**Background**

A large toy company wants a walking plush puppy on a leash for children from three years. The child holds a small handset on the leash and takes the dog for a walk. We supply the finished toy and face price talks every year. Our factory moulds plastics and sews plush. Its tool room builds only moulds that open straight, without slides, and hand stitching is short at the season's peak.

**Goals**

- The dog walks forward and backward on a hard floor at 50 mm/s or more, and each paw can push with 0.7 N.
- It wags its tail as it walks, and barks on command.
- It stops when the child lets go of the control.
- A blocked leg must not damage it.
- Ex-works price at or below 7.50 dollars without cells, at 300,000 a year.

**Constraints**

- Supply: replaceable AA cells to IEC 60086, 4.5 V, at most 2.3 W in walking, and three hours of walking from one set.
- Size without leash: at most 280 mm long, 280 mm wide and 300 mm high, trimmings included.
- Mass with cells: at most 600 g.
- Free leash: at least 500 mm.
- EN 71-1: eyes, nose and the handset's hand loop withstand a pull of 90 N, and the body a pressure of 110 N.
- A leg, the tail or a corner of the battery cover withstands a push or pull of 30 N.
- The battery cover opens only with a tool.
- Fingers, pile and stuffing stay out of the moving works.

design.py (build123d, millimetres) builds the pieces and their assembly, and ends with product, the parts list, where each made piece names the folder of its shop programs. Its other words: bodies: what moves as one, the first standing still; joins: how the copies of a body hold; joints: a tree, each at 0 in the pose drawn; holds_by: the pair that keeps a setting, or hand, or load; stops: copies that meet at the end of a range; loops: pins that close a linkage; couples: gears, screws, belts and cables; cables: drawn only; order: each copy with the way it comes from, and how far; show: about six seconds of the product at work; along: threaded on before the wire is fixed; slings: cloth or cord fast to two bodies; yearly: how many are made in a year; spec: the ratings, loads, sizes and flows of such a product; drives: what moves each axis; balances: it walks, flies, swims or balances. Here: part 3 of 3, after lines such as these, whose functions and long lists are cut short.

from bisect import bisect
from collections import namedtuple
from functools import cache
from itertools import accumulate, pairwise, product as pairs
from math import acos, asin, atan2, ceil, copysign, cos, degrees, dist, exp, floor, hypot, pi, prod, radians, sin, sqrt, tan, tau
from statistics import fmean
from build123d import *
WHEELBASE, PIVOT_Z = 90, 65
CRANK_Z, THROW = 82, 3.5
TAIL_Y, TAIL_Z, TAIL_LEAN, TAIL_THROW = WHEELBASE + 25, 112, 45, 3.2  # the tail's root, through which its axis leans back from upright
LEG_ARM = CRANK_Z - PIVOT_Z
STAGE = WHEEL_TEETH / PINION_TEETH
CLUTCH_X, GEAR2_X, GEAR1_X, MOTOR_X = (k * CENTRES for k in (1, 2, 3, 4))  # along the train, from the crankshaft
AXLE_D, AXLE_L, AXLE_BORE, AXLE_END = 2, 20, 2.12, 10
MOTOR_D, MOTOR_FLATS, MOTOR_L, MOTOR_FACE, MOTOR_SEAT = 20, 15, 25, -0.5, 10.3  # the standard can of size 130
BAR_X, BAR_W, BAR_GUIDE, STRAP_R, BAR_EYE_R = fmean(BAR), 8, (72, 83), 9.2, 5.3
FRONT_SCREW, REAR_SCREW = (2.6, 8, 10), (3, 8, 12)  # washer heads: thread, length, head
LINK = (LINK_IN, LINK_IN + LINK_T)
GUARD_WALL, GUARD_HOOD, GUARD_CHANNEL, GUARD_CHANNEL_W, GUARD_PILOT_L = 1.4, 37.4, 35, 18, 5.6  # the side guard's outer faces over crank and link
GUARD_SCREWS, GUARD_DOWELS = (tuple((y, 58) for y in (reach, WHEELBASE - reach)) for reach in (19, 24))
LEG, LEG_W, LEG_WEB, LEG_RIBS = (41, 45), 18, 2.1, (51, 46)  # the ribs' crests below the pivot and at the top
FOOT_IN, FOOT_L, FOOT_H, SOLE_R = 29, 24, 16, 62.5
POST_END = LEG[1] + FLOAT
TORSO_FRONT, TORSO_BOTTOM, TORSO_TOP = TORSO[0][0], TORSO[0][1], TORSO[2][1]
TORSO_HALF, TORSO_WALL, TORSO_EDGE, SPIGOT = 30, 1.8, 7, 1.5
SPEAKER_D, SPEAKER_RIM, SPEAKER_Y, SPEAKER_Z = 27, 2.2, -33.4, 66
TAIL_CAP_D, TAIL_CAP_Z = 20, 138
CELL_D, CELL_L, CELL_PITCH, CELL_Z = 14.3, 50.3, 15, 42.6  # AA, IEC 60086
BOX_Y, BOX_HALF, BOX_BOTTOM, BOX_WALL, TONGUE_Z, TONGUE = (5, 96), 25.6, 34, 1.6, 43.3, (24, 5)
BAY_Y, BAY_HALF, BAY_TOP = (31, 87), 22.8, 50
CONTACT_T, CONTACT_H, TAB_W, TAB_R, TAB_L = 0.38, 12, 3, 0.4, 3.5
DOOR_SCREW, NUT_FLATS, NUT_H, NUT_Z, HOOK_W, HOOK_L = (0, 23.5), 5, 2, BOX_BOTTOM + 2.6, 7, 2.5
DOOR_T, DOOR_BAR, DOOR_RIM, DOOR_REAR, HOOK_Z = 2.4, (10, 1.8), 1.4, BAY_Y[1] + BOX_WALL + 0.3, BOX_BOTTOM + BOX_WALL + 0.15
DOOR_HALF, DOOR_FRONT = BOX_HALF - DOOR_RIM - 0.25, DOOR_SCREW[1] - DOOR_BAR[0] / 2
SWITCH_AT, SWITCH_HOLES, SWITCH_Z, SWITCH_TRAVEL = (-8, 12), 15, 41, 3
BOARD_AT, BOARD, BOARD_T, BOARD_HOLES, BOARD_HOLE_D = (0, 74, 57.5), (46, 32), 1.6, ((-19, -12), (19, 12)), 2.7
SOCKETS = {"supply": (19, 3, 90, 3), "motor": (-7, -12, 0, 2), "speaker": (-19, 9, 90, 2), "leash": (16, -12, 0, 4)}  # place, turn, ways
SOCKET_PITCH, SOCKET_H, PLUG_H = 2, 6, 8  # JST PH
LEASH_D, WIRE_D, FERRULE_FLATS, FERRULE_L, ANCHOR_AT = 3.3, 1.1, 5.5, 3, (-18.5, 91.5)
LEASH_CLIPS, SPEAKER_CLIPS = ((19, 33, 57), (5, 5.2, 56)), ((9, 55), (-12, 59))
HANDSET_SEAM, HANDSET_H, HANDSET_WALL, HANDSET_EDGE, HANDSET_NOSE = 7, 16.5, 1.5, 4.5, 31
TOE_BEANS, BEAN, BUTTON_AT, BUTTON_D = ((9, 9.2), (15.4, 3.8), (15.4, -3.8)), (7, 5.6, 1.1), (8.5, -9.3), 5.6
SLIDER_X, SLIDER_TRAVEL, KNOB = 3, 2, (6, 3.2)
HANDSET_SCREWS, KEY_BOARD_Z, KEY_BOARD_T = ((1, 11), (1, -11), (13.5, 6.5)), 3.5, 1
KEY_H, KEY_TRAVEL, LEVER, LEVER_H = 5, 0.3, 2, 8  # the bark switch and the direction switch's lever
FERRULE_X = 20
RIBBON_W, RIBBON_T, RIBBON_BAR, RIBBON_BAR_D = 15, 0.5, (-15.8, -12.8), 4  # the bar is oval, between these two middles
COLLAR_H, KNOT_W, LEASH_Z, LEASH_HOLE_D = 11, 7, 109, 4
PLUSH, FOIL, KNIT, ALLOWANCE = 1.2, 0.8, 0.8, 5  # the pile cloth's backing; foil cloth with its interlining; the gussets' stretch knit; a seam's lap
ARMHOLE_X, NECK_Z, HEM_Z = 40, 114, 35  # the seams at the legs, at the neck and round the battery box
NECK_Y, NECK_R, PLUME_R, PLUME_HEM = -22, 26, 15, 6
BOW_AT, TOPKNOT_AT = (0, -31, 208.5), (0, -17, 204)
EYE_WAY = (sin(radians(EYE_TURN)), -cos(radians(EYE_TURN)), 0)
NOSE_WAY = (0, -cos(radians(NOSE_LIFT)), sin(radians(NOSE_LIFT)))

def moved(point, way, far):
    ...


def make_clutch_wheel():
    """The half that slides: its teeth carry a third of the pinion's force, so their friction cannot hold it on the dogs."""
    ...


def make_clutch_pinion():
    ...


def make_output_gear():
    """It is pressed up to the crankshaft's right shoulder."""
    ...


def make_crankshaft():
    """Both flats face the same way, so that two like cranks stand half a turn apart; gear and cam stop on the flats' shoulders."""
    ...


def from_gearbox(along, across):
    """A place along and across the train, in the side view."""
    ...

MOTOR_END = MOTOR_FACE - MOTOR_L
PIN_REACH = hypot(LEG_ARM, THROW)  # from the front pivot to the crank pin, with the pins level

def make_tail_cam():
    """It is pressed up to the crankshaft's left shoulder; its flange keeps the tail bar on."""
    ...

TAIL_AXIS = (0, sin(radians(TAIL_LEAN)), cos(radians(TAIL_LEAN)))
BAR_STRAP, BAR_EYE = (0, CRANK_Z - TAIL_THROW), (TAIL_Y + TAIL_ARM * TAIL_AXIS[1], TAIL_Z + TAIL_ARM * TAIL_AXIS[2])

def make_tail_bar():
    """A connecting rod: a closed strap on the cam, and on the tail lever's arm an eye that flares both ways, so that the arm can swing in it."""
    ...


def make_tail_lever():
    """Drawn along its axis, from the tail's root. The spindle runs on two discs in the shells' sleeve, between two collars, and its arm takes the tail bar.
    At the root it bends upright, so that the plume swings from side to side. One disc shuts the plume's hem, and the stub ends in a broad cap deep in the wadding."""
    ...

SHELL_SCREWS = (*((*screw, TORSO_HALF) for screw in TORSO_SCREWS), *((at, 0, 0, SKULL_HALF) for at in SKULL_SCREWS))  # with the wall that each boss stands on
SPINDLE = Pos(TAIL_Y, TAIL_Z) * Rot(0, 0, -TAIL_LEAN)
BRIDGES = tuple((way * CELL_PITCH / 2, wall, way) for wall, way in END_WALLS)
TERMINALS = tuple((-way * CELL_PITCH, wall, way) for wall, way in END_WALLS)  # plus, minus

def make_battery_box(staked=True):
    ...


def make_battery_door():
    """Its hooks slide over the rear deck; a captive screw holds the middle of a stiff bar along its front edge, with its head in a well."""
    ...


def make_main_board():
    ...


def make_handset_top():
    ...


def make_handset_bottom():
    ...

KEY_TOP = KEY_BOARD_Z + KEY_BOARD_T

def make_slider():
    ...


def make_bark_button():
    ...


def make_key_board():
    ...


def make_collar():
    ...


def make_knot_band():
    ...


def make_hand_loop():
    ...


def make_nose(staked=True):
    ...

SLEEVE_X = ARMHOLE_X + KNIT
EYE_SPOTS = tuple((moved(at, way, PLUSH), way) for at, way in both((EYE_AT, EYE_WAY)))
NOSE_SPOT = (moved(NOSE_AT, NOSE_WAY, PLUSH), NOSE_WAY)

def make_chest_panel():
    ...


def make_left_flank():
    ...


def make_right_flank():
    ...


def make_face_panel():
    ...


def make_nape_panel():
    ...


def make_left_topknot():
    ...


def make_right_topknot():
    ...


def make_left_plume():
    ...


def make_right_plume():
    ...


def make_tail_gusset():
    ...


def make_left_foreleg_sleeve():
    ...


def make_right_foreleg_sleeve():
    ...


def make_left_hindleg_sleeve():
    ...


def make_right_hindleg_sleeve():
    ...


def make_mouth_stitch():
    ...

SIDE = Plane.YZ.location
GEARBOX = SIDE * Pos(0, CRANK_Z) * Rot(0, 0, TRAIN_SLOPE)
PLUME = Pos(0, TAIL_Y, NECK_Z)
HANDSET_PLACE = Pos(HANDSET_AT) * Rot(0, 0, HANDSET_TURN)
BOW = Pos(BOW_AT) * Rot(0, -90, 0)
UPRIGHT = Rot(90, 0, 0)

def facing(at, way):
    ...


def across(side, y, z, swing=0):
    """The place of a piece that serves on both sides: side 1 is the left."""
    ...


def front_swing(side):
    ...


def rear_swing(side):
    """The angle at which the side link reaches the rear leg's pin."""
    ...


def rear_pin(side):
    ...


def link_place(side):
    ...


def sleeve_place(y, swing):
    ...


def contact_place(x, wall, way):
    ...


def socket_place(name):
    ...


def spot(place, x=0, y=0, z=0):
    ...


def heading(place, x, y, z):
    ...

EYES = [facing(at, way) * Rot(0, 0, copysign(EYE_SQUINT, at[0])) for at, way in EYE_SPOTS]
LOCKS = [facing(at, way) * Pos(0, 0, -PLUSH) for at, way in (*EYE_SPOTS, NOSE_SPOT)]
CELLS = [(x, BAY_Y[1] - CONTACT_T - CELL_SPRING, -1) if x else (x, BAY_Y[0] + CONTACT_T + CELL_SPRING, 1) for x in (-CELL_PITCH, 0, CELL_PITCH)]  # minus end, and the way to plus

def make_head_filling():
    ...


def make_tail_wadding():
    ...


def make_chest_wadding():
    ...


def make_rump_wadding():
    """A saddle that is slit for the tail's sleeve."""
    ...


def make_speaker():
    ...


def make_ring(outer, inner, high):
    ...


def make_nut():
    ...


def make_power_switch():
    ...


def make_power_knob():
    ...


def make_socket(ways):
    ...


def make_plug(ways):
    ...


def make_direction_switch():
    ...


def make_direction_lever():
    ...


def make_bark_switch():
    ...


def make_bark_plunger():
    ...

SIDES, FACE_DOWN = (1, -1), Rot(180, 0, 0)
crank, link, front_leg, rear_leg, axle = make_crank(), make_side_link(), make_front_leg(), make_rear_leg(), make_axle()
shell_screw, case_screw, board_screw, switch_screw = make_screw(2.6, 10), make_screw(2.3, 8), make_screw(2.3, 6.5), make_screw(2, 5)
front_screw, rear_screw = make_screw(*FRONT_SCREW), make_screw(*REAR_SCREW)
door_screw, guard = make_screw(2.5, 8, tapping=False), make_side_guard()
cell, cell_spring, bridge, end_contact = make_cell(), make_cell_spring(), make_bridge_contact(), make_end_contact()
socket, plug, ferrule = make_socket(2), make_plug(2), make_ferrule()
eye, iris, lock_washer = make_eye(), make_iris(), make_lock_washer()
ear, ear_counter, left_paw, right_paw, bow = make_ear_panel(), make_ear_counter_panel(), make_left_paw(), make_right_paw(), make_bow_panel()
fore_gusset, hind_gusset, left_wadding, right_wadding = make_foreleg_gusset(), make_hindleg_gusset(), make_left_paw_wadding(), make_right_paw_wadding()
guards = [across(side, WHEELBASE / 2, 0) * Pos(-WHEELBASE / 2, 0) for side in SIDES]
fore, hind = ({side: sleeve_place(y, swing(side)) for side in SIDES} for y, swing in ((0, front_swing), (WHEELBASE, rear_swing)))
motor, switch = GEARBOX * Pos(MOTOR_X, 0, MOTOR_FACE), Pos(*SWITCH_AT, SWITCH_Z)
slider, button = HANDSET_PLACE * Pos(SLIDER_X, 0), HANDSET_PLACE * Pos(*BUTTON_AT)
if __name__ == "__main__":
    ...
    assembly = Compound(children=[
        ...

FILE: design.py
        GEARBOX * Pos(CLUTCH_X, 0) * make_clutch_pinion(),  # Clutch pinion-1
        GEARBOX * Pos(CLUTCH_X, 0) * make_clutch_wheel(),  # Clutch wheel-1
        GEARBOX * make_output_gear(),  # Output gear-1
        across(1, 0, CRANK_Z) * make_crankshaft(),  # Crankshaft-1
        across(1, 0, CRANK_Z) * make_tail_cam(),  # Tail cam-1
        *[across(side, 0, CRANK_Z) * crank for side in SIDES],  # Crank
        *[link_place(side) * link for side in SIDES],  # Side link
        *[place * guard for place in guards],  # Side guard
        *[place * Pos(*at, TORSO_HALF + GUARD_WALL) * board_screw for place in guards for at in GUARD_SCREWS],  # Guard screw
        *[across(side, 0, PIVOT_Z, front_swing(side)) * front_leg for side in SIDES],  # Front leg
        *[across(side, WHEELBASE, PIVOT_Z, rear_swing(side)) * rear_leg for side in SIDES],  # Rear leg
        *[across(side, y, z) * Pos(0, 0, POST_END) * front_screw for side in SIDES for y, z in ((side * THROW, CRANK_Z), (0, PIVOT_Z))],  # Front leg screw
        *[across(side, WHEELBASE, PIVOT_Z) * Pos(0, 0, POST_END) * rear_screw for side in SIDES],  # Rear leg screw
        SIDE * make_tail_bar(),  # Tail bar-1
        SIDE * SPINDLE * make_tail_lever(),  # Tail lever-1
        Pos(0, SPEAKER_Y, SPEAKER_Z) * UPRIGHT * make_speaker(),  # Speaker-1
        make_battery_box(),  # Battery box-1
        make_battery_door(),  # Battery door-1
        Pos(*DOOR_SCREW, NUT_Z) * make_nut(),  # Door nut-1
        Pos(*DOOR_SCREW, BOX_BOTTOM - DOOR_T) * FACE_DOWN * door_screw,  # Door screw-1
        Pos(*DOOR_SCREW, BOX_BOTTOM + 0.2) * make_ring(5, 2.5, 0.5),  # Door screw keeper-1
        *[contact_place(*place) * bridge for place in BRIDGES],  # Bridge contact
        *[contact_place(*terminal) * end_contact for terminal in TERMINALS],  # End contact
        *[Pos(x, y, CELL_Z) * Rot(90 * way, 0, 0) * cell_spring for x, y, way in CELLS],  # Cell spring
        *[Pos(x, y, CELL_Z) * Rot(-90 * way, 0, 0) * cell for x, y, way in CELLS],  # Cell
        switch * make_power_switch(),  # Power switch-1
        switch * Pos(SWITCH_TRAVEL / 2, 0) * make_power_knob(),  # Power knob-1
        *[switch * Pos(side * SWITCH_HOLES / 2, 0, 0.4) * switch_screw for side in SIDES],  # Switch screw
        Pos(BOARD_AT) * make_main_board(),  # Main board-1
        *[Pos(BOARD_AT) * Pos(*at, BOARD_T) * board_screw for at in BOARD_HOLES],  # Board screw
        *[socket_place(name) * socket for name in ("motor", "speaker")],  # Socket
        *[socket_place(name) * plug for name in ("motor", "speaker")],  # Plug
        socket_place("supply") * make_socket(3),  # Supply socket-1
        socket_place("supply") * make_plug(3),  # Supply plug-1
        socket_place("leash") * make_socket(4),  # Leash socket-1
        socket_place("leash") * make_plug(4),  # Leash plug-1
        Pos(0, *ANCHOR_AT) * ferrule,  # Leash ferrule-1
        HANDSET_PLACE * Pos(FERRULE_X + FERRULE_L / 2, 0, HANDSET_SEAM) * Rot(0, 90, 0) * ferrule,  # Leash ferrule-2
        HANDSET_PLACE * make_handset_bottom(),  # Handset bottom-1
        HANDSET_PLACE * make_handset_top(),  # Handset top-1
        *[HANDSET_PLACE * Pos(*at, KEY_BOARD_Z - 1.4) * FACE_DOWN * case_screw for at in HANDSET_SCREWS],  # Handset screw
        HANDSET_PLACE * Pos(0, 0, KEY_BOARD_Z) * make_key_board(),  # Key board-1
        slider * Pos(0, 0, KEY_TOP) * make_direction_switch(),  # Direction switch-1
        slider * Pos(0, 0, KEY_TOP) * make_direction_lever(),  # Direction lever-1
        slider * make_slider(),  # Slider-1
        button * Pos(0, 0, KEY_TOP) * make_bark_switch(),  # Bark switch-1
        button * Pos(0, 0, KEY_TOP) * make_bark_plunger(),  # Bark plunger-1

        button * make_bark_button(),  # Bark button-1
        HANDSET_PLACE * UPRIGHT * make_hand_loop(),  # Hand loop-1
        make_left_flank(),  # Left flank-1
        make_right_flank(),  # Right flank-1
        make_chest_panel(),  # Chest panel-1
        fore[1] * make_left_foreleg_sleeve(),  # Left foreleg sleeve-1
        fore[-1] * make_right_foreleg_sleeve(),  # Right foreleg sleeve-1
        hind[1] * make_left_hindleg_sleeve(),  # Left hindleg sleeve-1
        hind[-1] * make_right_hindleg_sleeve(),  # Right hindleg sleeve-1
        *[leg[1] * left_paw for leg in (fore, hind)],  # Left paw
        *[leg[-1] * right_paw for leg in (fore, hind)],  # Right paw
        *[leg[1] * left_wadding for leg in (fore, hind)],  # Left paw wadding
        *[leg[-1] * right_wadding for leg in (fore, hind)],  # Right paw wadding
        *[fore[side] * Pos(side * (SLEEVE_X - KNIT / 2), 0) * SIDE * fore_gusset for side in SIDES],  # Foreleg gusset
        *[hind[side] * Pos(side * (SLEEVE_X - KNIT / 2), 0) * SIDE * hind_gusset for side in SIDES],  # Hindleg gusset
        make_chest_wadding(),  # Chest wadding-1
        make_rump_wadding(),  # Rump wadding-1
        PLUME * make_tail_gusset(),  # Tail gusset-1
        PLUME * make_tail_wadding(),  # Tail wadding-1
        PLUME * make_left_plume(),  # Left plume-1
        PLUME * make_right_plume(),  # Right plume-1
        Pos(0, NECK_Y, NECK_Z - COLLAR_H / 2) * make_collar(),  # Collar-1
        make_head_filling(),  # Head filling-1
        make_face_panel(),  # Face panel-1
        make_nape_panel(),  # Nape panel-1
        *[place * iris for place in EYES],  # Iris
        *[place * eye for place in EYES],  # Eye
        facing(*NOSE_SPOT) * make_nose(),  # Nose-1
        *[place * lock_washer for place in LOCKS],  # Lock washer
        make_mouth_stitch(),  # Mouth stitch-1
        *[Pos(0, NECK_Y, 0) * Rot(0, 0, turn) * ear for turn in (0, 180)],  # Ear panel
        *[Pos(0, NECK_Y, 0) * Rot(0, 0, turn) * ear_counter for turn in (0, 180)],  # Ear counter panel
        Pos(TOPKNOT_AT) * Pos(0, 0, PLUSH) * make_left_topknot(),  # Left topknot-1
        Pos(TOPKNOT_AT) * Pos(0, 0, PLUSH) * make_right_topknot(),  # Right topknot-1
        *[BOW * Rot(turn, 0, 0) * bow for turn in (0, 180)],  # Bow panel
        BOW * make_knot_band(),  # Knot band-1
    ])


# ---------------------------------------------------------------- the product
def made(material, finish, *names, **more):
    return {name: {"folder": name.lower().replace(" ", "_"), "material": material, "finish": finish, **more} for name in names}


def unit(name, finish, material, **grams):
    return {piece.replace("_", " "): {"bought": name, "finish": finish, "material": material, "grams": mass} for piece, mass in grams.items()}


def washer_head(d, length, head):
    return {"bought": f"washer-head tapping screw PWA {d}x{length}, head {head}", "finish": "zinc steel", "material": "steel", "grams": round(head ** 2 / 140 + d * length / 80, 1),
            "threads": [{"male": True, "d": d, "pitch": -1, "from": [0, 0, 0], "to": [0, 0, -length]}]}


def copies(name, count):
    return [f"{name}-{k + 1}" for k in range(count)]


def hinge(name, on, y, z, **more):
    return {"name": name, "type": "hinge", "on": on, "moves": name, "at": [0, y, z], "axis": [-1, 0, 0], **more}


def put(names, way=None, travel=40, **more):
    return {"put": [names] if isinstance(names, str) else list(names), **({"from": list(way), "travel": travel} if way else {}), **more}


def group(name, *steps):
    return {"group": name, "steps": list(steps)}


def cable(d, finish, start, leave, between, end, arrive):
    points = [start, *between, end]
    ways = [leave, *(list((Vector(b) - Vector(p)).normalized() + (Vector(p) - Vector(a)).normalized()) for a, p, b in zip(points, points[1:], points[2:])), arrive]
    return {"d": d, "finish": finish, "through": [["frame", list(point), list(Vector(way).normalized())] for point, way in zip(points, ways)]}


def tail_swing(way):
    """The tail's angle with the cam at a dead centre."""
    eye, track = Vector(BAR_EYE) - Vector(0, CRANK_Z), Vector(TAIL_AXIS[2], -TAIL_AXIS[1])
    travel = sqrt(eye.dot(track) ** 2 - eye.length ** 2 + (dist(BAR_STRAP, BAR_EYE) - way * TAIL_THROW) ** 2) - eye.dot(track)
    return degrees(atan2(travel, BAR_X))


def plug_pin(name, pin):
    return spot(socket_place(name), (pin - (SOCKETS[name][3] + 1) / 2) * SOCKET_PITCH, 0, PLUG_H)


PINK, WHITE_PILE, WHITE = "#b3105f fabric", "white fabric", "white plastic"
LEFT, RIGHT, UP, DOWN, AHEAD, BEHIND = (1, 0, 0), (-1, 0, 0), (0, 0, 1), (0, 0, -1), (0, -1, 0), (0, 1, 0)
SIDE_NAMES = ((1, "left", 1), (-1, "right", 2))  # side, its name, the number of its copies
LEG_SWING, TAIL_RANGE = degrees(asin(THROW / LEG_ARM)), [tail_swing(way) for way in (1, -1)]
LEGS = [(side, name, k, n, leg, limb) for side, name, k in SIDE_NAMES for n, leg, limb in ((1, "Front", "Foreleg"), (2, "Rear", "Hindleg"))]
MOTOR_RPM, MOTOR_TORQUE, TRAIN_EFFICIENCY = 8000, 0.001, 0.62  # N m
CRANK_TORQUE = round(MOTOR_TORQUE * STAGE ** 4 * TRAIN_EFFICIENCY, 3)
PAW_PUSH, HAND_PUSH, TOY_PULL, TOY_PRESS = 0.7, 30, 90, 110  # N: what a paw pushes with, a child's push on a limb, and the pull and the pressure of EN 71-1
TERMINAL_Z, SWITCH_PIN_Z = BAY_TOP + BOX_WALL + CONTACT_T, SWITCH_Z + 8
LEASH_PATH = ((17.8, 60, 73), (21, 53.5, 75.5), (22, 46.5, 73), (21, 42.5, 66.5), (19.5, 39, 59.7), LEASH_CLIPS[0], (17.5, 25.5, 56.5), (12, 19, 56.3), (6.5, 12.5, 56), LEASH_CLIPS[1],
              (4, -7.5, 56), (2.5, -15.3, 59.2), (1, ANCHOR_AT[0], 67), *((0, ANCHOR_AT[0], ANCHOR_AT[1] + rise) for rise in (-10, -4, 0, 4, 7)),
              (3, -20, LEASH_Z - 3), (10, -21.6, LEASH_Z), (17, NECK_Y, LEASH_Z), (22, NECK_Y, LEASH_Z), (29, NECK_Y, LEASH_Z), (42, -25, 112), (53, -39, 109), (66, -80, 94), (69, -130, 78),
              (63, -232, 48), (55, -352, 22), (61, -444, 7), (71, -493, 4), (81, -533, 8), *(spot(HANDSET_PLACE, x, 0, HANDSET_SEAM) for x in (HANDSET_NOSE + 8, HANDSET_NOSE, FERRULE_X + FERRULE_L, FERRULE_X - 1)))

product = {
    "name": "Walking plush puppy on a leash",
    "yearly": 300000,
    "balances": True,
    "pieces": {
        **made("ABS", WHITE, "Right shell", "Left shell", "Battery door", "Front leg", "Rear leg", "Side guard",
               "Handset bottom", "Handset top", "Slider", "Bark button"),
        **made("ABS", WHITE, "Battery box", set=True),
        **made("acetal (POM)", "light grey plastic", "Gear case", "Gear cover"),
        **made("acetal (POM)", "#f0ead6 plastic", "Motor pinion", "Second gear", "Clutch pinion", "Crank", "Tail bar"),
        **made("PA6", "#e6dfc3 plastic", "First gear", "Clutch wheel", "Output gear", "Tail cam", "Tail lever"),
        **made("steel DC01", "zinc steel", "Side link"),
        **made("cold-heading steel C10C", "steel", "Clutch shaft", "Crankshaft"),
        **made("spring steel", "steel", "Clutch spring"),
        **made("spring steel", "nickel", "Cell spring"),
        **made("steel DC01", "nickel", "Bridge contact", "End contact", set=True),
        **made("FR4", "green", "Main board", "Key board"),
        **made("fabric", PINK, "Hand loop"),
        **made("fabric", PINK, "Collar", "Bow panel", "Knot band"),
        **made("fabric", WHITE_PILE, "Left flank", "Right flank", "Chest panel", "Face panel", "Nape panel", "Ear panel", "Ear counter panel", "Left topknot", "Right topknot",
               "Left plume", "Right plume", "Left foreleg sleeve", "Right foreleg sleeve", "Left hindleg sleeve", "Right hindleg sleeve", "Left paw", "Right paw",
               "Foreleg gusset", "Hindleg gusset", "Tail gusset"),
        **made("ABS", "black plastic", "Eye", "Nose", set=True),
        **made("ABS", "#1b7f9f plastic", "Iris"),
        **made("PA6", WHITE, "Lock washer"),
        **unit("polyester fibre filling", WHITE_PILE, "fabric", Head_filling=12),
        **{name: {"bought": "thermally bonded polyester wadding", "finish": WHITE_PILE, "material": "fabric", "grams": grams}
           for name, grams in (("Chest wadding", 1.5), ("Rump wadding", 0.8), ("Tail wadding", 2), ("Left paw wadding", 0.8), ("Right paw wadding", 0.8))},
        **unit("embroidery yarn, black", "black fabric", "fabric", Mouth_stitch=0.05),
        **unit("brushed motor 130, 4.5 V 0.4 A, 8000 rpm at 1 mN m, knurled shaft", "zinc steel", "steel", Motor=12, Motor_rotor=6),
        **unit("speaker 27 mm, 8 ohm 0.25 W", "black plastic", "steel", Speaker=5),
        **unit("slide switch 1P2T, panel type, 30 V 2 A", "black plastic", "steel", Power_switch=1, Power_knob=0.2),
        **unit("slide switch (on)-off-(on), spring return to the middle, 12 V 0.1 A", "black plastic", "steel", Direction_switch=0.7, Direction_lever=0.1),
        **unit("tactile switch 6 x 6 x 5, 1.6 N, 12 V 50 mA", "black plastic", "PA6", Bark_switch=0.2, Bark_plunger=0.05),
        **unit("JST PH socket B2B-PH-K, 2 A", WHITE, "PA6", Socket=0.2),
        **unit("JST PH plug PHR-2, 2 A", WHITE, "PA6", Plug=0.15),
        **unit("JST PH socket B3B-PH-K, 2 A", WHITE, "PA6", Supply_socket=0.3),
        **unit("JST PH plug PHR-3, 2 A", WHITE, "PA6", Supply_plug=0.2),
        **unit("JST PH socket B4B-PH-K, 2 A", WHITE, "PA6", Leash_socket=0.35),
        **unit("JST PH plug PHR-4, 2 A", WHITE, "PA6", Leash_plug=0.25),
        **unit("hexagon crimp ferrule, strain relief for 3.3 mm cord", "brass", "brass", Leash_ferrule=0.4),
        "Door screw keeper": {"bought": "nylon retaining washer for M2.5", "finish": WHITE, "material": "PA6", "grams": 0.01},
        "Cell": {"bought": "CELL AA"},
        "Gear axle": {"bought": f"ISO2338 {AXLE_D}x{AXLE_L}"},
        "Shell screw": {"bought": "TAPPING 2.6x10"},
        "Case screw": {"bought": "TAPPING 2.3x6.5"},
        "Board screw": {"bought": "TAPPING 2.3x6.5"},
        "Guard screw": {"bought": "TAPPING 2.3x6.5"},
        "Handset screw": {"bought": "TAPPING 2.3x8"},
        "Switch screw": {"bought": "TAPPING 2x5"},
        "Door screw": {"bought": "ISO7045 M2.5x8"},
        "Door nut": {"bought": "ISO4032 M2.5"},
        "Front leg screw": washer_head(*FRONT_SCREW),
        "Rear leg screw": washer_head(*REAR_SCREW),
    },
    "bodies": {
        "frame": ["Right shell-1"],
        "crank": ["Crankshaft-1", "Output gear-1", "Tail cam-1", *copies("Crank", 2), "Front leg screw-1", "Front leg screw-3"],
        "clutch": ["Clutch shaft-1", "Clutch spring-1", "Clutch pinion-1", "Clutch wheel-1"],
        "second gear": ["Second gear-1"],
        "first gear": ["First gear-1"],
        "motor": ["Motor rotor-1", "Motor pinion-1"],
        **{f"{name} {leg.lower()} leg": [f"{leg} leg-{k}", f"{name.title()} {limb.lower()} sleeve-1", f"{name.title()} paw-{n}", f"{name.title()} paw wadding-{n}"] for _, name, k, n, leg, limb in LEGS},
        **{f"{name} link": [f"Side link-{k}"] for _, name, k in SIDE_NAMES},
        "tail bar": ["Tail bar-1"],
        "tail": ["Tail lever-1", "Left plume-1", "Right plume-1", "Tail wadding-1"],
        "slider": ["Direction lever-1", "Slider-1"],
        "bark button": ["Bark plunger-1", "Bark button-1"],
        "power": ["Power knob-1"],
    },
    "joins": [
        ["Motor pinion-1", "Motor rotor-1", "press"], ["Clutch pinion-1", "Clutch shaft-1", "press"],
        *([name, "Crankshaft-1", "press"] for name in ("Output gear-1", "Tail cam-1", "Crank-1", "Crank-2")),
        # A contact is held by its folded tab, and the plugs hold by their detents
        *([name, "Battery box-1", "stake"] for name in (*copies("Bridge contact", 2), *copies("End contact", 2))), ["Battery box-1", "Door nut-1", "stake"],
        ["Cell spring-1", "Bridge contact-2", "solder"], ["Cell spring-2", "Bridge contact-1", "solder"], ["Cell spring-3", "End contact-2", "solder"],
        ["Door screw keeper-1", "Door screw-1", "press"],
        *([name, "Main board-1", "solder"] for name in (*copies("Socket", 2), "Supply socket-1", "Leash socket-1")),
        *([f"Plug-{k}", f"Socket-{k}", "press"] for k in (1, 2)), ["Supply plug-1", "Supply socket-1", "press"], ["Leash plug-1", "Leash socket-1", "press"],
        ["Direction switch-1", "Key board-1", "solder"], ["Bark switch-1", "Key board-1", "solder"], ["Slider-1", "Direction lever-1", "press"],
        ["Hand loop-1", "Handset bottom-1", "linked"],  # its ends are sewn together round the bar
        ["Chest wadding-1", "Left shell-1", "glue"], ["Rump wadding-1", "Left shell-1", "glue"], ["Tail wadding-1", "Tail lever-1", "glue"],
        ["Left flank-1", "Battery box-1", "glue"], ["Right flank-1", "Battery box-1", "glue"], ["Left flank-1", "Right flank-1", "sew"],
        *([flank_copy, name, "sew"] for flank_copy in ("Left flank-1", "Right flank-1") for name in ("Chest panel-1", "Nape panel-1")),
        ["Face panel-1", "Chest panel-1", "sew"], ["Face panel-1", "Nape panel-1", "sew"], ["Collar-1", "Chest panel-1", "sew"], ["Mouth stitch-1", "Face panel-1", "sew"],
        *(join for _, name, k, n, leg, limb in LEGS for paw, sleeve, gusset in [(f"{name.title()} paw-{n}", f"{name.title()} {limb.lower()} sleeve-1", f"{limb} gusset-{k}")]
          for join in ([paw, sleeve, "sew"], [gusset, sleeve, "sew"], [gusset, paw, "sew"], [gusset, f"{name.title()} flank-1", "sew"], *([cloth, f"{leg} leg-{k}", "glue"] for cloth in (paw, f"{name.title()} paw wadding-{n}")))),
        *(["Tail gusset-1", f"{name.title()} {piece}-1", "sew"] for _, name, _ in SIDE_NAMES for piece in ("flank", "plume")),
        ["Left plume-1", "Right plume-1", "sew"], ["Left plume-1", "Tail lever-1", "glue"], ["Right plume-1", "Tail lever-1", "glue"],
        *([f"Ear panel-{k}", f"Ear counter panel-{k}", "sew"] for k in (1, 2)),
        ["Ear panel-1", "Face panel-1", "sew"], ["Ear counter panel-2", "Face panel-1", "sew"], ["Ear panel-2", "Nape panel-1", "sew"], ["Ear counter panel-1", "Nape panel-1", "sew"],
        ["Left topknot-1", "Right topknot-1", "sew"], ["Left topknot-1", "Nape panel-1", "sew"], ["Right topknot-1", "Nape panel-1", "sew"],
        ["Bow panel-1", "Bow panel-2", "sew"], ["Knot band-1", "Bow panel-1", "sew"], *([name, "Face panel-1", "sew"] for name in ("Knot band-1", *copies("Bow panel", 2))),
        ["Eye-1", "Lock washer-1", "stake"], ["Eye-2", "Lock washer-2", "stake"], ["Nose-1", "Lock washer-3", "stake"],
        ["Iris-1", "Eye-1", "glue"], ["Iris-2", "Eye-2", "glue"], ["Nose-1", "Face panel-1", "glue"],
    ],
    "joints": [
        hinge("crank", "frame", 0, CRANK_Z),
        *(hinge(name, "frame", *from_gearbox(x, 0)) for name, x in (("clutch", CLUTCH_X), ("second gear", GEAR2_X), ("first gear", GEAR1_X), ("motor", MOTOR_X))),
        *(hinge(f"{name} front leg", "crank", side * THROW, CRANK_Z) for side, name, _ in SIDE_NAMES),
        *(hinge(f"{name} link", "crank", -side * THROW, CRANK_Z) for side, name, _ in SIDE_NAMES),
        *(hinge(f"{name} rear leg", "frame", WHEELBASE, PIVOT_Z, range=[rear_swing(side) - LEG_SWING - 0.1, rear_swing(side) + LEG_SWING + 0.1]) for side, name, _ in SIDE_NAMES),
        hinge("tail bar", "crank", *BAR_STRAP),
        {"name": "tail", "type": "hinge", "on": "frame", "moves": "tail", "at": [0, TAIL_Y, TAIL_Z], "axis": TAIL_AXIS, "range": TAIL_RANGE},
        {"name": "slider", "type": "slide", "on": "frame", "moves": "slider", "at": spot(HANDSET_PLACE, SLIDER_X, 0, KEY_TOP + 2), "axis": heading(HANDSET_PLACE, 1, 0, 0),
         "range": [-SLIDER_TRAVEL, SLIDER_TRAVEL]},
        {"name": "bark button", "type": "slide", "on": "frame", "moves": "bark button", "at": spot(HANDSET_PLACE, *BUTTON_AT, KEY_TOP + 3), "axis": DOWN, "range": [0, KEY_TRAVEL],
         "holds_by": ["Bark plunger-1", "Bark switch-1"]},
        {"name": "power", "type": "slide", "on": "frame", "moves": "power", "at": [*SWITCH_AT, SWITCH_Z], "axis": RIGHT, "range": [0, SWITCH_TRAVEL],
         "holds_by": ["Power knob-1", "Power switch-1"]},
    ],
    "stops": [
        *({"joint": "slider", "at": at, "between": ["Direction lever-1", "Direction switch-1"]} for at in (-SLIDER_TRAVEL, SLIDER_TRAVEL)),
        *({"joint": "bark button", "at": at, "between": ["Bark plunger-1", "Bark switch-1"]} for at in (0, KEY_TRAVEL)),
        *({"joint": "power", "at": at, "between": ["Power knob-1", "Power switch-1"]} for at in (0, SWITCH_TRAVEL)),
    ],
    "loops": [
        *({"type": "slot", "between": [f"{name} front leg", "frame"], "at": [side * fmean(LEG), 0, PIVOT_Z], "axis": LEFT, "along": [0, side * THROW / PIN_REACH, LEG_ARM / PIN_REACH]}
          for side, name, _ in SIDE_NAMES),
        *({"between": [f"{name} link", f"{name} rear leg"], "at": [side * fmean(LINK), *rear_pin(side)], "axis": LEFT} for side, name, _ in SIDE_NAMES),
        {"type": "slot", "between": ["tail", "tail bar"], "at": [BAR_X, *BAR_EYE], "axis": TAIL_AXIS, "along": LEFT},
    ],
    "slings": [*([f"{limb} gusset-{k}", "frame", f"{name} {leg.lower()} leg"] for _, name, k, _, leg, limb in LEGS), ["Tail gusset-1", "frame", "tail"]],
    "couples": [
        {"follows": "clutch", "drive": "crank", "ratio": -STAGE, "between": ["Clutch pinion-1", "Output gear-1"]},
        {"follows": "second gear", "drive": "clutch", "ratio": -STAGE, "between": ["Second gear-1", "Clutch wheel-1"]},
        {"follows": "first gear", "drive": "second gear", "ratio": -STAGE, "between": ["First gear-1", "Second gear-1"]},
        {"follows": "motor", "drive": "first gear", "ratio": -STAGE, "between": ["Motor pinion-1", "First gear-1"]},
    ],
    # Cranks, links, legs and tail run in greased plain holes, at 100 rpm and a few newtons.
    "drives": [{"joint": "crank", "by": ["Motor-1", "Motor rotor-1"], "rated": CRANK_TORQUE, "peak": 2 * CRANK_TORQUE, "speed": round(6 * MOTOR_RPM / STAGE ** 4), "brake": False}],
    # Supply: one rail of 4.5 V from three AA cells in series, 0.5 A in walking and 1.3 A with the motor stalled.
    #   Plus runs from the front end contact through the belly switch (2 A), which cuts everything, to pin 1 of the supply plug; minus from the rear end contact to pin 2.
    #   The supply plug's third way is empty, and keeps it out of the other sockets.
    #   On the main board a MOSFET against reversed cells and a resettable fuse of 1.1 A feed the controller, the H-bridge and the speaker's transistor.
    # Motor: a resettable fuse of its own that holds 0.5 A and trips from 1 A on a stall, H-bridge of four MOSFETs (4 A), plug 1, two wires of 0.2 mm2.
    # Speaker: transistor, plug 2, two wires, 0.25 A.
    # Handset: four-core leash from the leash plug to the key board, pin to pad (1 common, 2 forward, 3 reverse, 4 bark), under 1 mA; letting go of the slider stops the motor.
    # The leash's cores fan out at its plug and on the key board's four pads, and each wire is soldered to its tag
    "cables": [
        cable(WIRE_D, "red plastic", (TERMINALS[0][0], BAY_Y[0] + 2.5, TERMINAL_Z), (0, -1, 1), ((-14, 27, 54.5), (-11, 18, 54)), (*SWITCH_AT, SWITCH_PIN_Z), (0.2, -0.6, -1)),
        cable(WIRE_D, "red plastic", (SWITCH_AT[0] + 3, SWITCH_AT[1], SWITCH_PIN_Z), (0.6, 0.6, 0.6), ((3, 19, 50.5), (16, 23, 50.5), (25.6, 32, 52), (25.8, 52, 53), (25.8, 61, 58), (25.8, 68, 67), (23, 73, 71.5)),
              plug_pin("supply", 1), DOWN),
        cable(WIRE_D, "black plastic", (TERMINALS[1][0], BAY_Y[1] - 2.5, TERMINAL_Z), (0, 1, 1), ((15, 90, 54.5), (15, 94, 58), (16, 94, 65), (18, 88, 70.5), (19, 81, 71.5)), plug_pin("supply", 2), DOWN),
        *(cable(WIRE_D, colour, spot(GEARBOX, MOTOR_X + MOTOR_FLATS / 2, up, MOTOR_END + 2), heading(GEARBOX, 1, 0, 0), between, plug_pin("motor", pin), DOWN)
          for colour, up, pin, between in (("red plastic", 3, 2, ((-21, 54, 72), (-11, 60, 73.5))), ("black plastic", -3, 1, ((-22, 53, 67), (-17, 59, 70), (-12, 62, 71.5))))),
        *(cable(WIRE_D, "yellow plastic", (-9.5, SPEAKER_Y + SPEAKER_RIM, SPEAKER_Z + up), BEHIND,
                ((x + 5, -22, 61 + up / 2), *((x, *at) for at in SPEAKER_CLIPS[::-1]), (x - 0.5, 19, 54), (x - 3.2, 30, 53.4), (x - 3.6, 54, 53.4), (x - 3.8, 63, 58), (x - 3.8, 70 + pin, 67), (-22.5, 79 + 2 * pin, 71.5)),
                plug_pin("speaker", pin), DOWN) for up, pin, x in ((2, 1, -20.7), (-2, 2, -22))),
        {**cable(LEASH_D, "#c4507e plastic", plug_pin("leash", 2.5), UP, LEASH_PATH, spot(HANDSET_PLACE, 16, 0, KEY_TOP + LEASH_D / 2), heading(HANDSET_PLACE, -1, 0, -0.1)), "cores": 4},
    ],
    "order": [
        put("Right shell-1"),
        group("gearbox",
              put("Gear case-1"),
              group("motor", put(["Motor-1", "Motor rotor-1"]), put("Motor pinion-1", LEFT)), put("@motor", LEFT),
              put(copies("Gear axle", 2), LEFT),
              group("output", put("Crankshaft-1"), put("Output gear-1", RIGHT)), put("@output", LEFT, 60),
              group("clutch", put("Clutch shaft-1"), put("Clutch spring-1", RIGHT), put("Clutch wheel-1", RIGHT), put("Clutch pinion-1", RIGHT)), put("@clutch", LEFT, 60),
              put("Second gear-1", LEFT), put("First gear-1", LEFT), put("Gear cover-1", LEFT), put(copies("Case screw", 3), RIGHT)),
        put("@gearbox", LEFT, 80),
        group("battery box",
              put("Battery box-1"), put("Door nut-1", UP, 15),
              group("front bridge", put("Bridge contact-1"), put("Cell spring-2", BEHIND, 10)), put("@front bridge", DOWN, 25),
              group("rear bridge", put("Bridge contact-2"), put("Cell spring-1", AHEAD, 10)), put("@rear bridge", DOWN, 25),
              group("minus contact", put("End contact-2"), put("Cell spring-3", AHEAD, 10)), put("@minus contact", DOWN, 25), put("End contact-1", DOWN, 25),
              put(["Power switch-1", "Power knob-1"], UP, 30), put(copies("Switch screw", 2), UP, 25),
              group("main board", put("Main board-1"), put([*copies("Socket", 2), "Supply socket-1", "Leash socket-1"], UP, 10)), put("@main board", UP, 20),
              put(copies("Board screw", 2), UP, 20), put([*copies("Plug", 2), "Supply plug-1", "Leash plug-1"], UP, 15)),
        put("@battery box", LEFT, 80),
        put(["Speaker-1", "Tail lever-1"], LEFT, 60),
        put("Tail bar-1", LEFT), put("Tail cam-1", LEFT),
        # The leash is plugged in, pressed into its clips and laid in its pocket while the right shell lies open; its free end slides through the left shell's neck as that goes on
        put("Leash ferrule-1", LEFT), put("Left shell-1", LEFT, 60), put(copies("Shell screw", len(SHELL_SCREWS)), LEFT, 60),
        *(group(f"{name} {leg.lower()} leg", put(f"{leg} leg-{k}"), put(f"{name.title()} paw wadding-{n}", heading(sleeve_place(0, (front_swing, rear_swing)[n - 1](side)), *AHEAD)))
          for side, name, k, n, leg, _ in LEGS),
        *(step for side, name, k in SIDE_NAMES for step in (
            group(f"{name} crank", put(f"Crank-{k}"), put(f"Side link-{k}", (-side, 0, 0))), put(f"@{name} crank", (side, 0, 0)),
            put(f"Side guard-{k}", (side, 0, 0)), put([f"Guard screw-{2 * k - 1}", f"Guard screw-{2 * k}"], (side, 0, 0)),
            put(f"@{name} front leg", (side, 0, 0), 50), put(f"@{name} rear leg", (side, 0, 0), 50),
            put([f"Front leg screw-{2 * k - 1}", f"Front leg screw-{2 * k}", f"Rear leg screw-{k}"], (side, 0, 0)))),
        put("Chest wadding-1", AHEAD), put("Rump wadding-1", BEHIND, 70), put("Tail wadding-1", UP),
        # The skin is sewn by machine, all but the spine, the back of the neck and the seam under one ear. It is pulled on over the tested chassis, filled, and closed there with a ladder stitch.
        group("skin",
              put("Right flank-1"), put("Left flank-1", LEFT, 60), put("Chest panel-1", AHEAD, 50), put("Collar-1", in_place="tied"),  # sewn on
              *(step for side, name, k, n, leg, limb in LEGS for step in (
                  put(f"{limb} gusset-{k}", (side, 0, 0)),
                  group(f"{name} {limb.lower()}", put(f"{name.title()} paw-{n}"), put(f"{name.title()} {limb.lower()} sleeve-1", (side, 0, 0))),
                  put(f"@{name} {limb.lower()}", (side, 0, 0), 60))),
              group("plume", put("Right plume-1"), put("Left plume-1", LEFT), put("Tail gusset-1", DOWN)), put("@plume", UP),
              group("face", put("Face panel-1"), put("Mouth stitch-1", in_place="threaded"),
                    *(step for k, (_, way) in enumerate(EYE_SPOTS, 1) for step in (put(f"Iris-{k}", way), put(f"Eye-{k}", way), put(f"Lock washer-{k}", moved((0, 0, 0), way, -1), 15))),
                    put("Nose-1", NOSE_WAY), put("Lock washer-3", moved((0, 0, 0), NOSE_WAY, -1), 15)),
              put("Nape panel-1", UP), put("@face", AHEAD, 80),
              *(step for side, name, k in SIDE_NAMES for step in (
                  group(f"{name} ear", put(f"Ear panel-{k}"), put(f"Ear counter panel-{k}", (0, side, 0))), put(f"@{name} ear", (side, 0, 0), 70))),
              group("topknot", put("Left topknot-1"), put("Right topknot-1", RIGHT)), put("@topknot", UP)),
        put("@skin", in_place="opened"),
        put("Head filling-1", in_place="poured"),  # ears, topknot and bow stay empty
        group("bow", put("Bow panel-1"), put("Bow panel-2", BEHIND), put("Knot band-1", in_place="tied")), put("@bow", UP, 80),
        put(copies("Cell", 3), DOWN, 30),
        # The keeper is pressed on the screw behind the door, and the three go on and come off as one
        put("Door screw keeper-1", DOWN, 15), put("Battery door-1", path=[[0, -HOOK_L - 0.3, 0], [0, 0, -25]]), put("Door screw-1", DOWN, 15),
        group("handset",
              put("Handset bottom-1"), put("Hand loop-1", in_place="tied"),
              group("keys", put("Key board-1"), put(["Direction switch-1", "Direction lever-1"], UP), put(["Bark switch-1", "Bark plunger-1"], UP), put("Slider-1", UP)),
              put("@keys", UP), put("Leash ferrule-2", UP), put("Bark button-1", UP), put("Handset top-1", UP), put(copies("Handset screw", 3), DOWN)),
        put("@handset", UP),
    ],
    "show": [
        {"move": {"slider": SLIDER_TRAVEL}, "seconds": 0.3},
        {"move": {"crank": 1800}, "seconds": 3, "steady": True},
        {"move": {"slider": -SLIDER_TRAVEL}, "seconds": 0.4},
        {"move": {"crank": 720}, "seconds": 1.8, "steady": True},
        {"move": {"slider": 0, "bark button": KEY_TRAVEL}, "seconds": 0.3},
        {"move": {"bark button": 0}, "seconds": 0.3},
    ],
    "spec": {"grams": 475, "volts": 4.5, "watts": 2.3, "run_hours": 3,
             "work": [{"drive": "crank", "by": "motor", "out": "left rear leg", "travel": round(2 * LEG_SWING), "newtons": PAW_PUSH * PIVOT_Z, "rated": round(1000 * CRANK_TORQUE)}],
             "loads": [{"on": "Eye-1", "newtons": TOY_PULL, "way": EYE_WAY}, {"on": "Nose-1", "newtons": TOY_PULL, "way": NOSE_WAY},
                       *({"on": leg, "newtons": HAND_PUSH, "way": LEFT, "at": [LEG[0], y, FOOT_H / 2]} for leg, y in (("Front leg-1", -10), ("Rear leg-1", WHEELBASE + 10))),
                       {"on": "Tail lever-1", "newtons": HAND_PUSH, "way": AHEAD, "at": [0, TAIL_Y, TAIL_CAP_Z - 2]},
                       {"on": "Battery door-1", "newtons": HAND_PUSH, "way": DOWN, "at": [DOOR_HALF - 2, DOOR_FRONT + 2, BOX_BOTTOM - 1]},
                       {"on": "Handset bottom-1", "newtons": TOY_PULL, "way": heading(HANDSET_PLACE, -1, 0, 0), "at": spot(HANDSET_PLACE, RIBBON_BAR[1], 0, HANDSET_SEAM)},
                       {"on": "Left shell-1", "newtons": TOY_PRESS, "way": DOWN, "at": [10, WHEELBASE / 2, TORSO_TOP]}]},
}
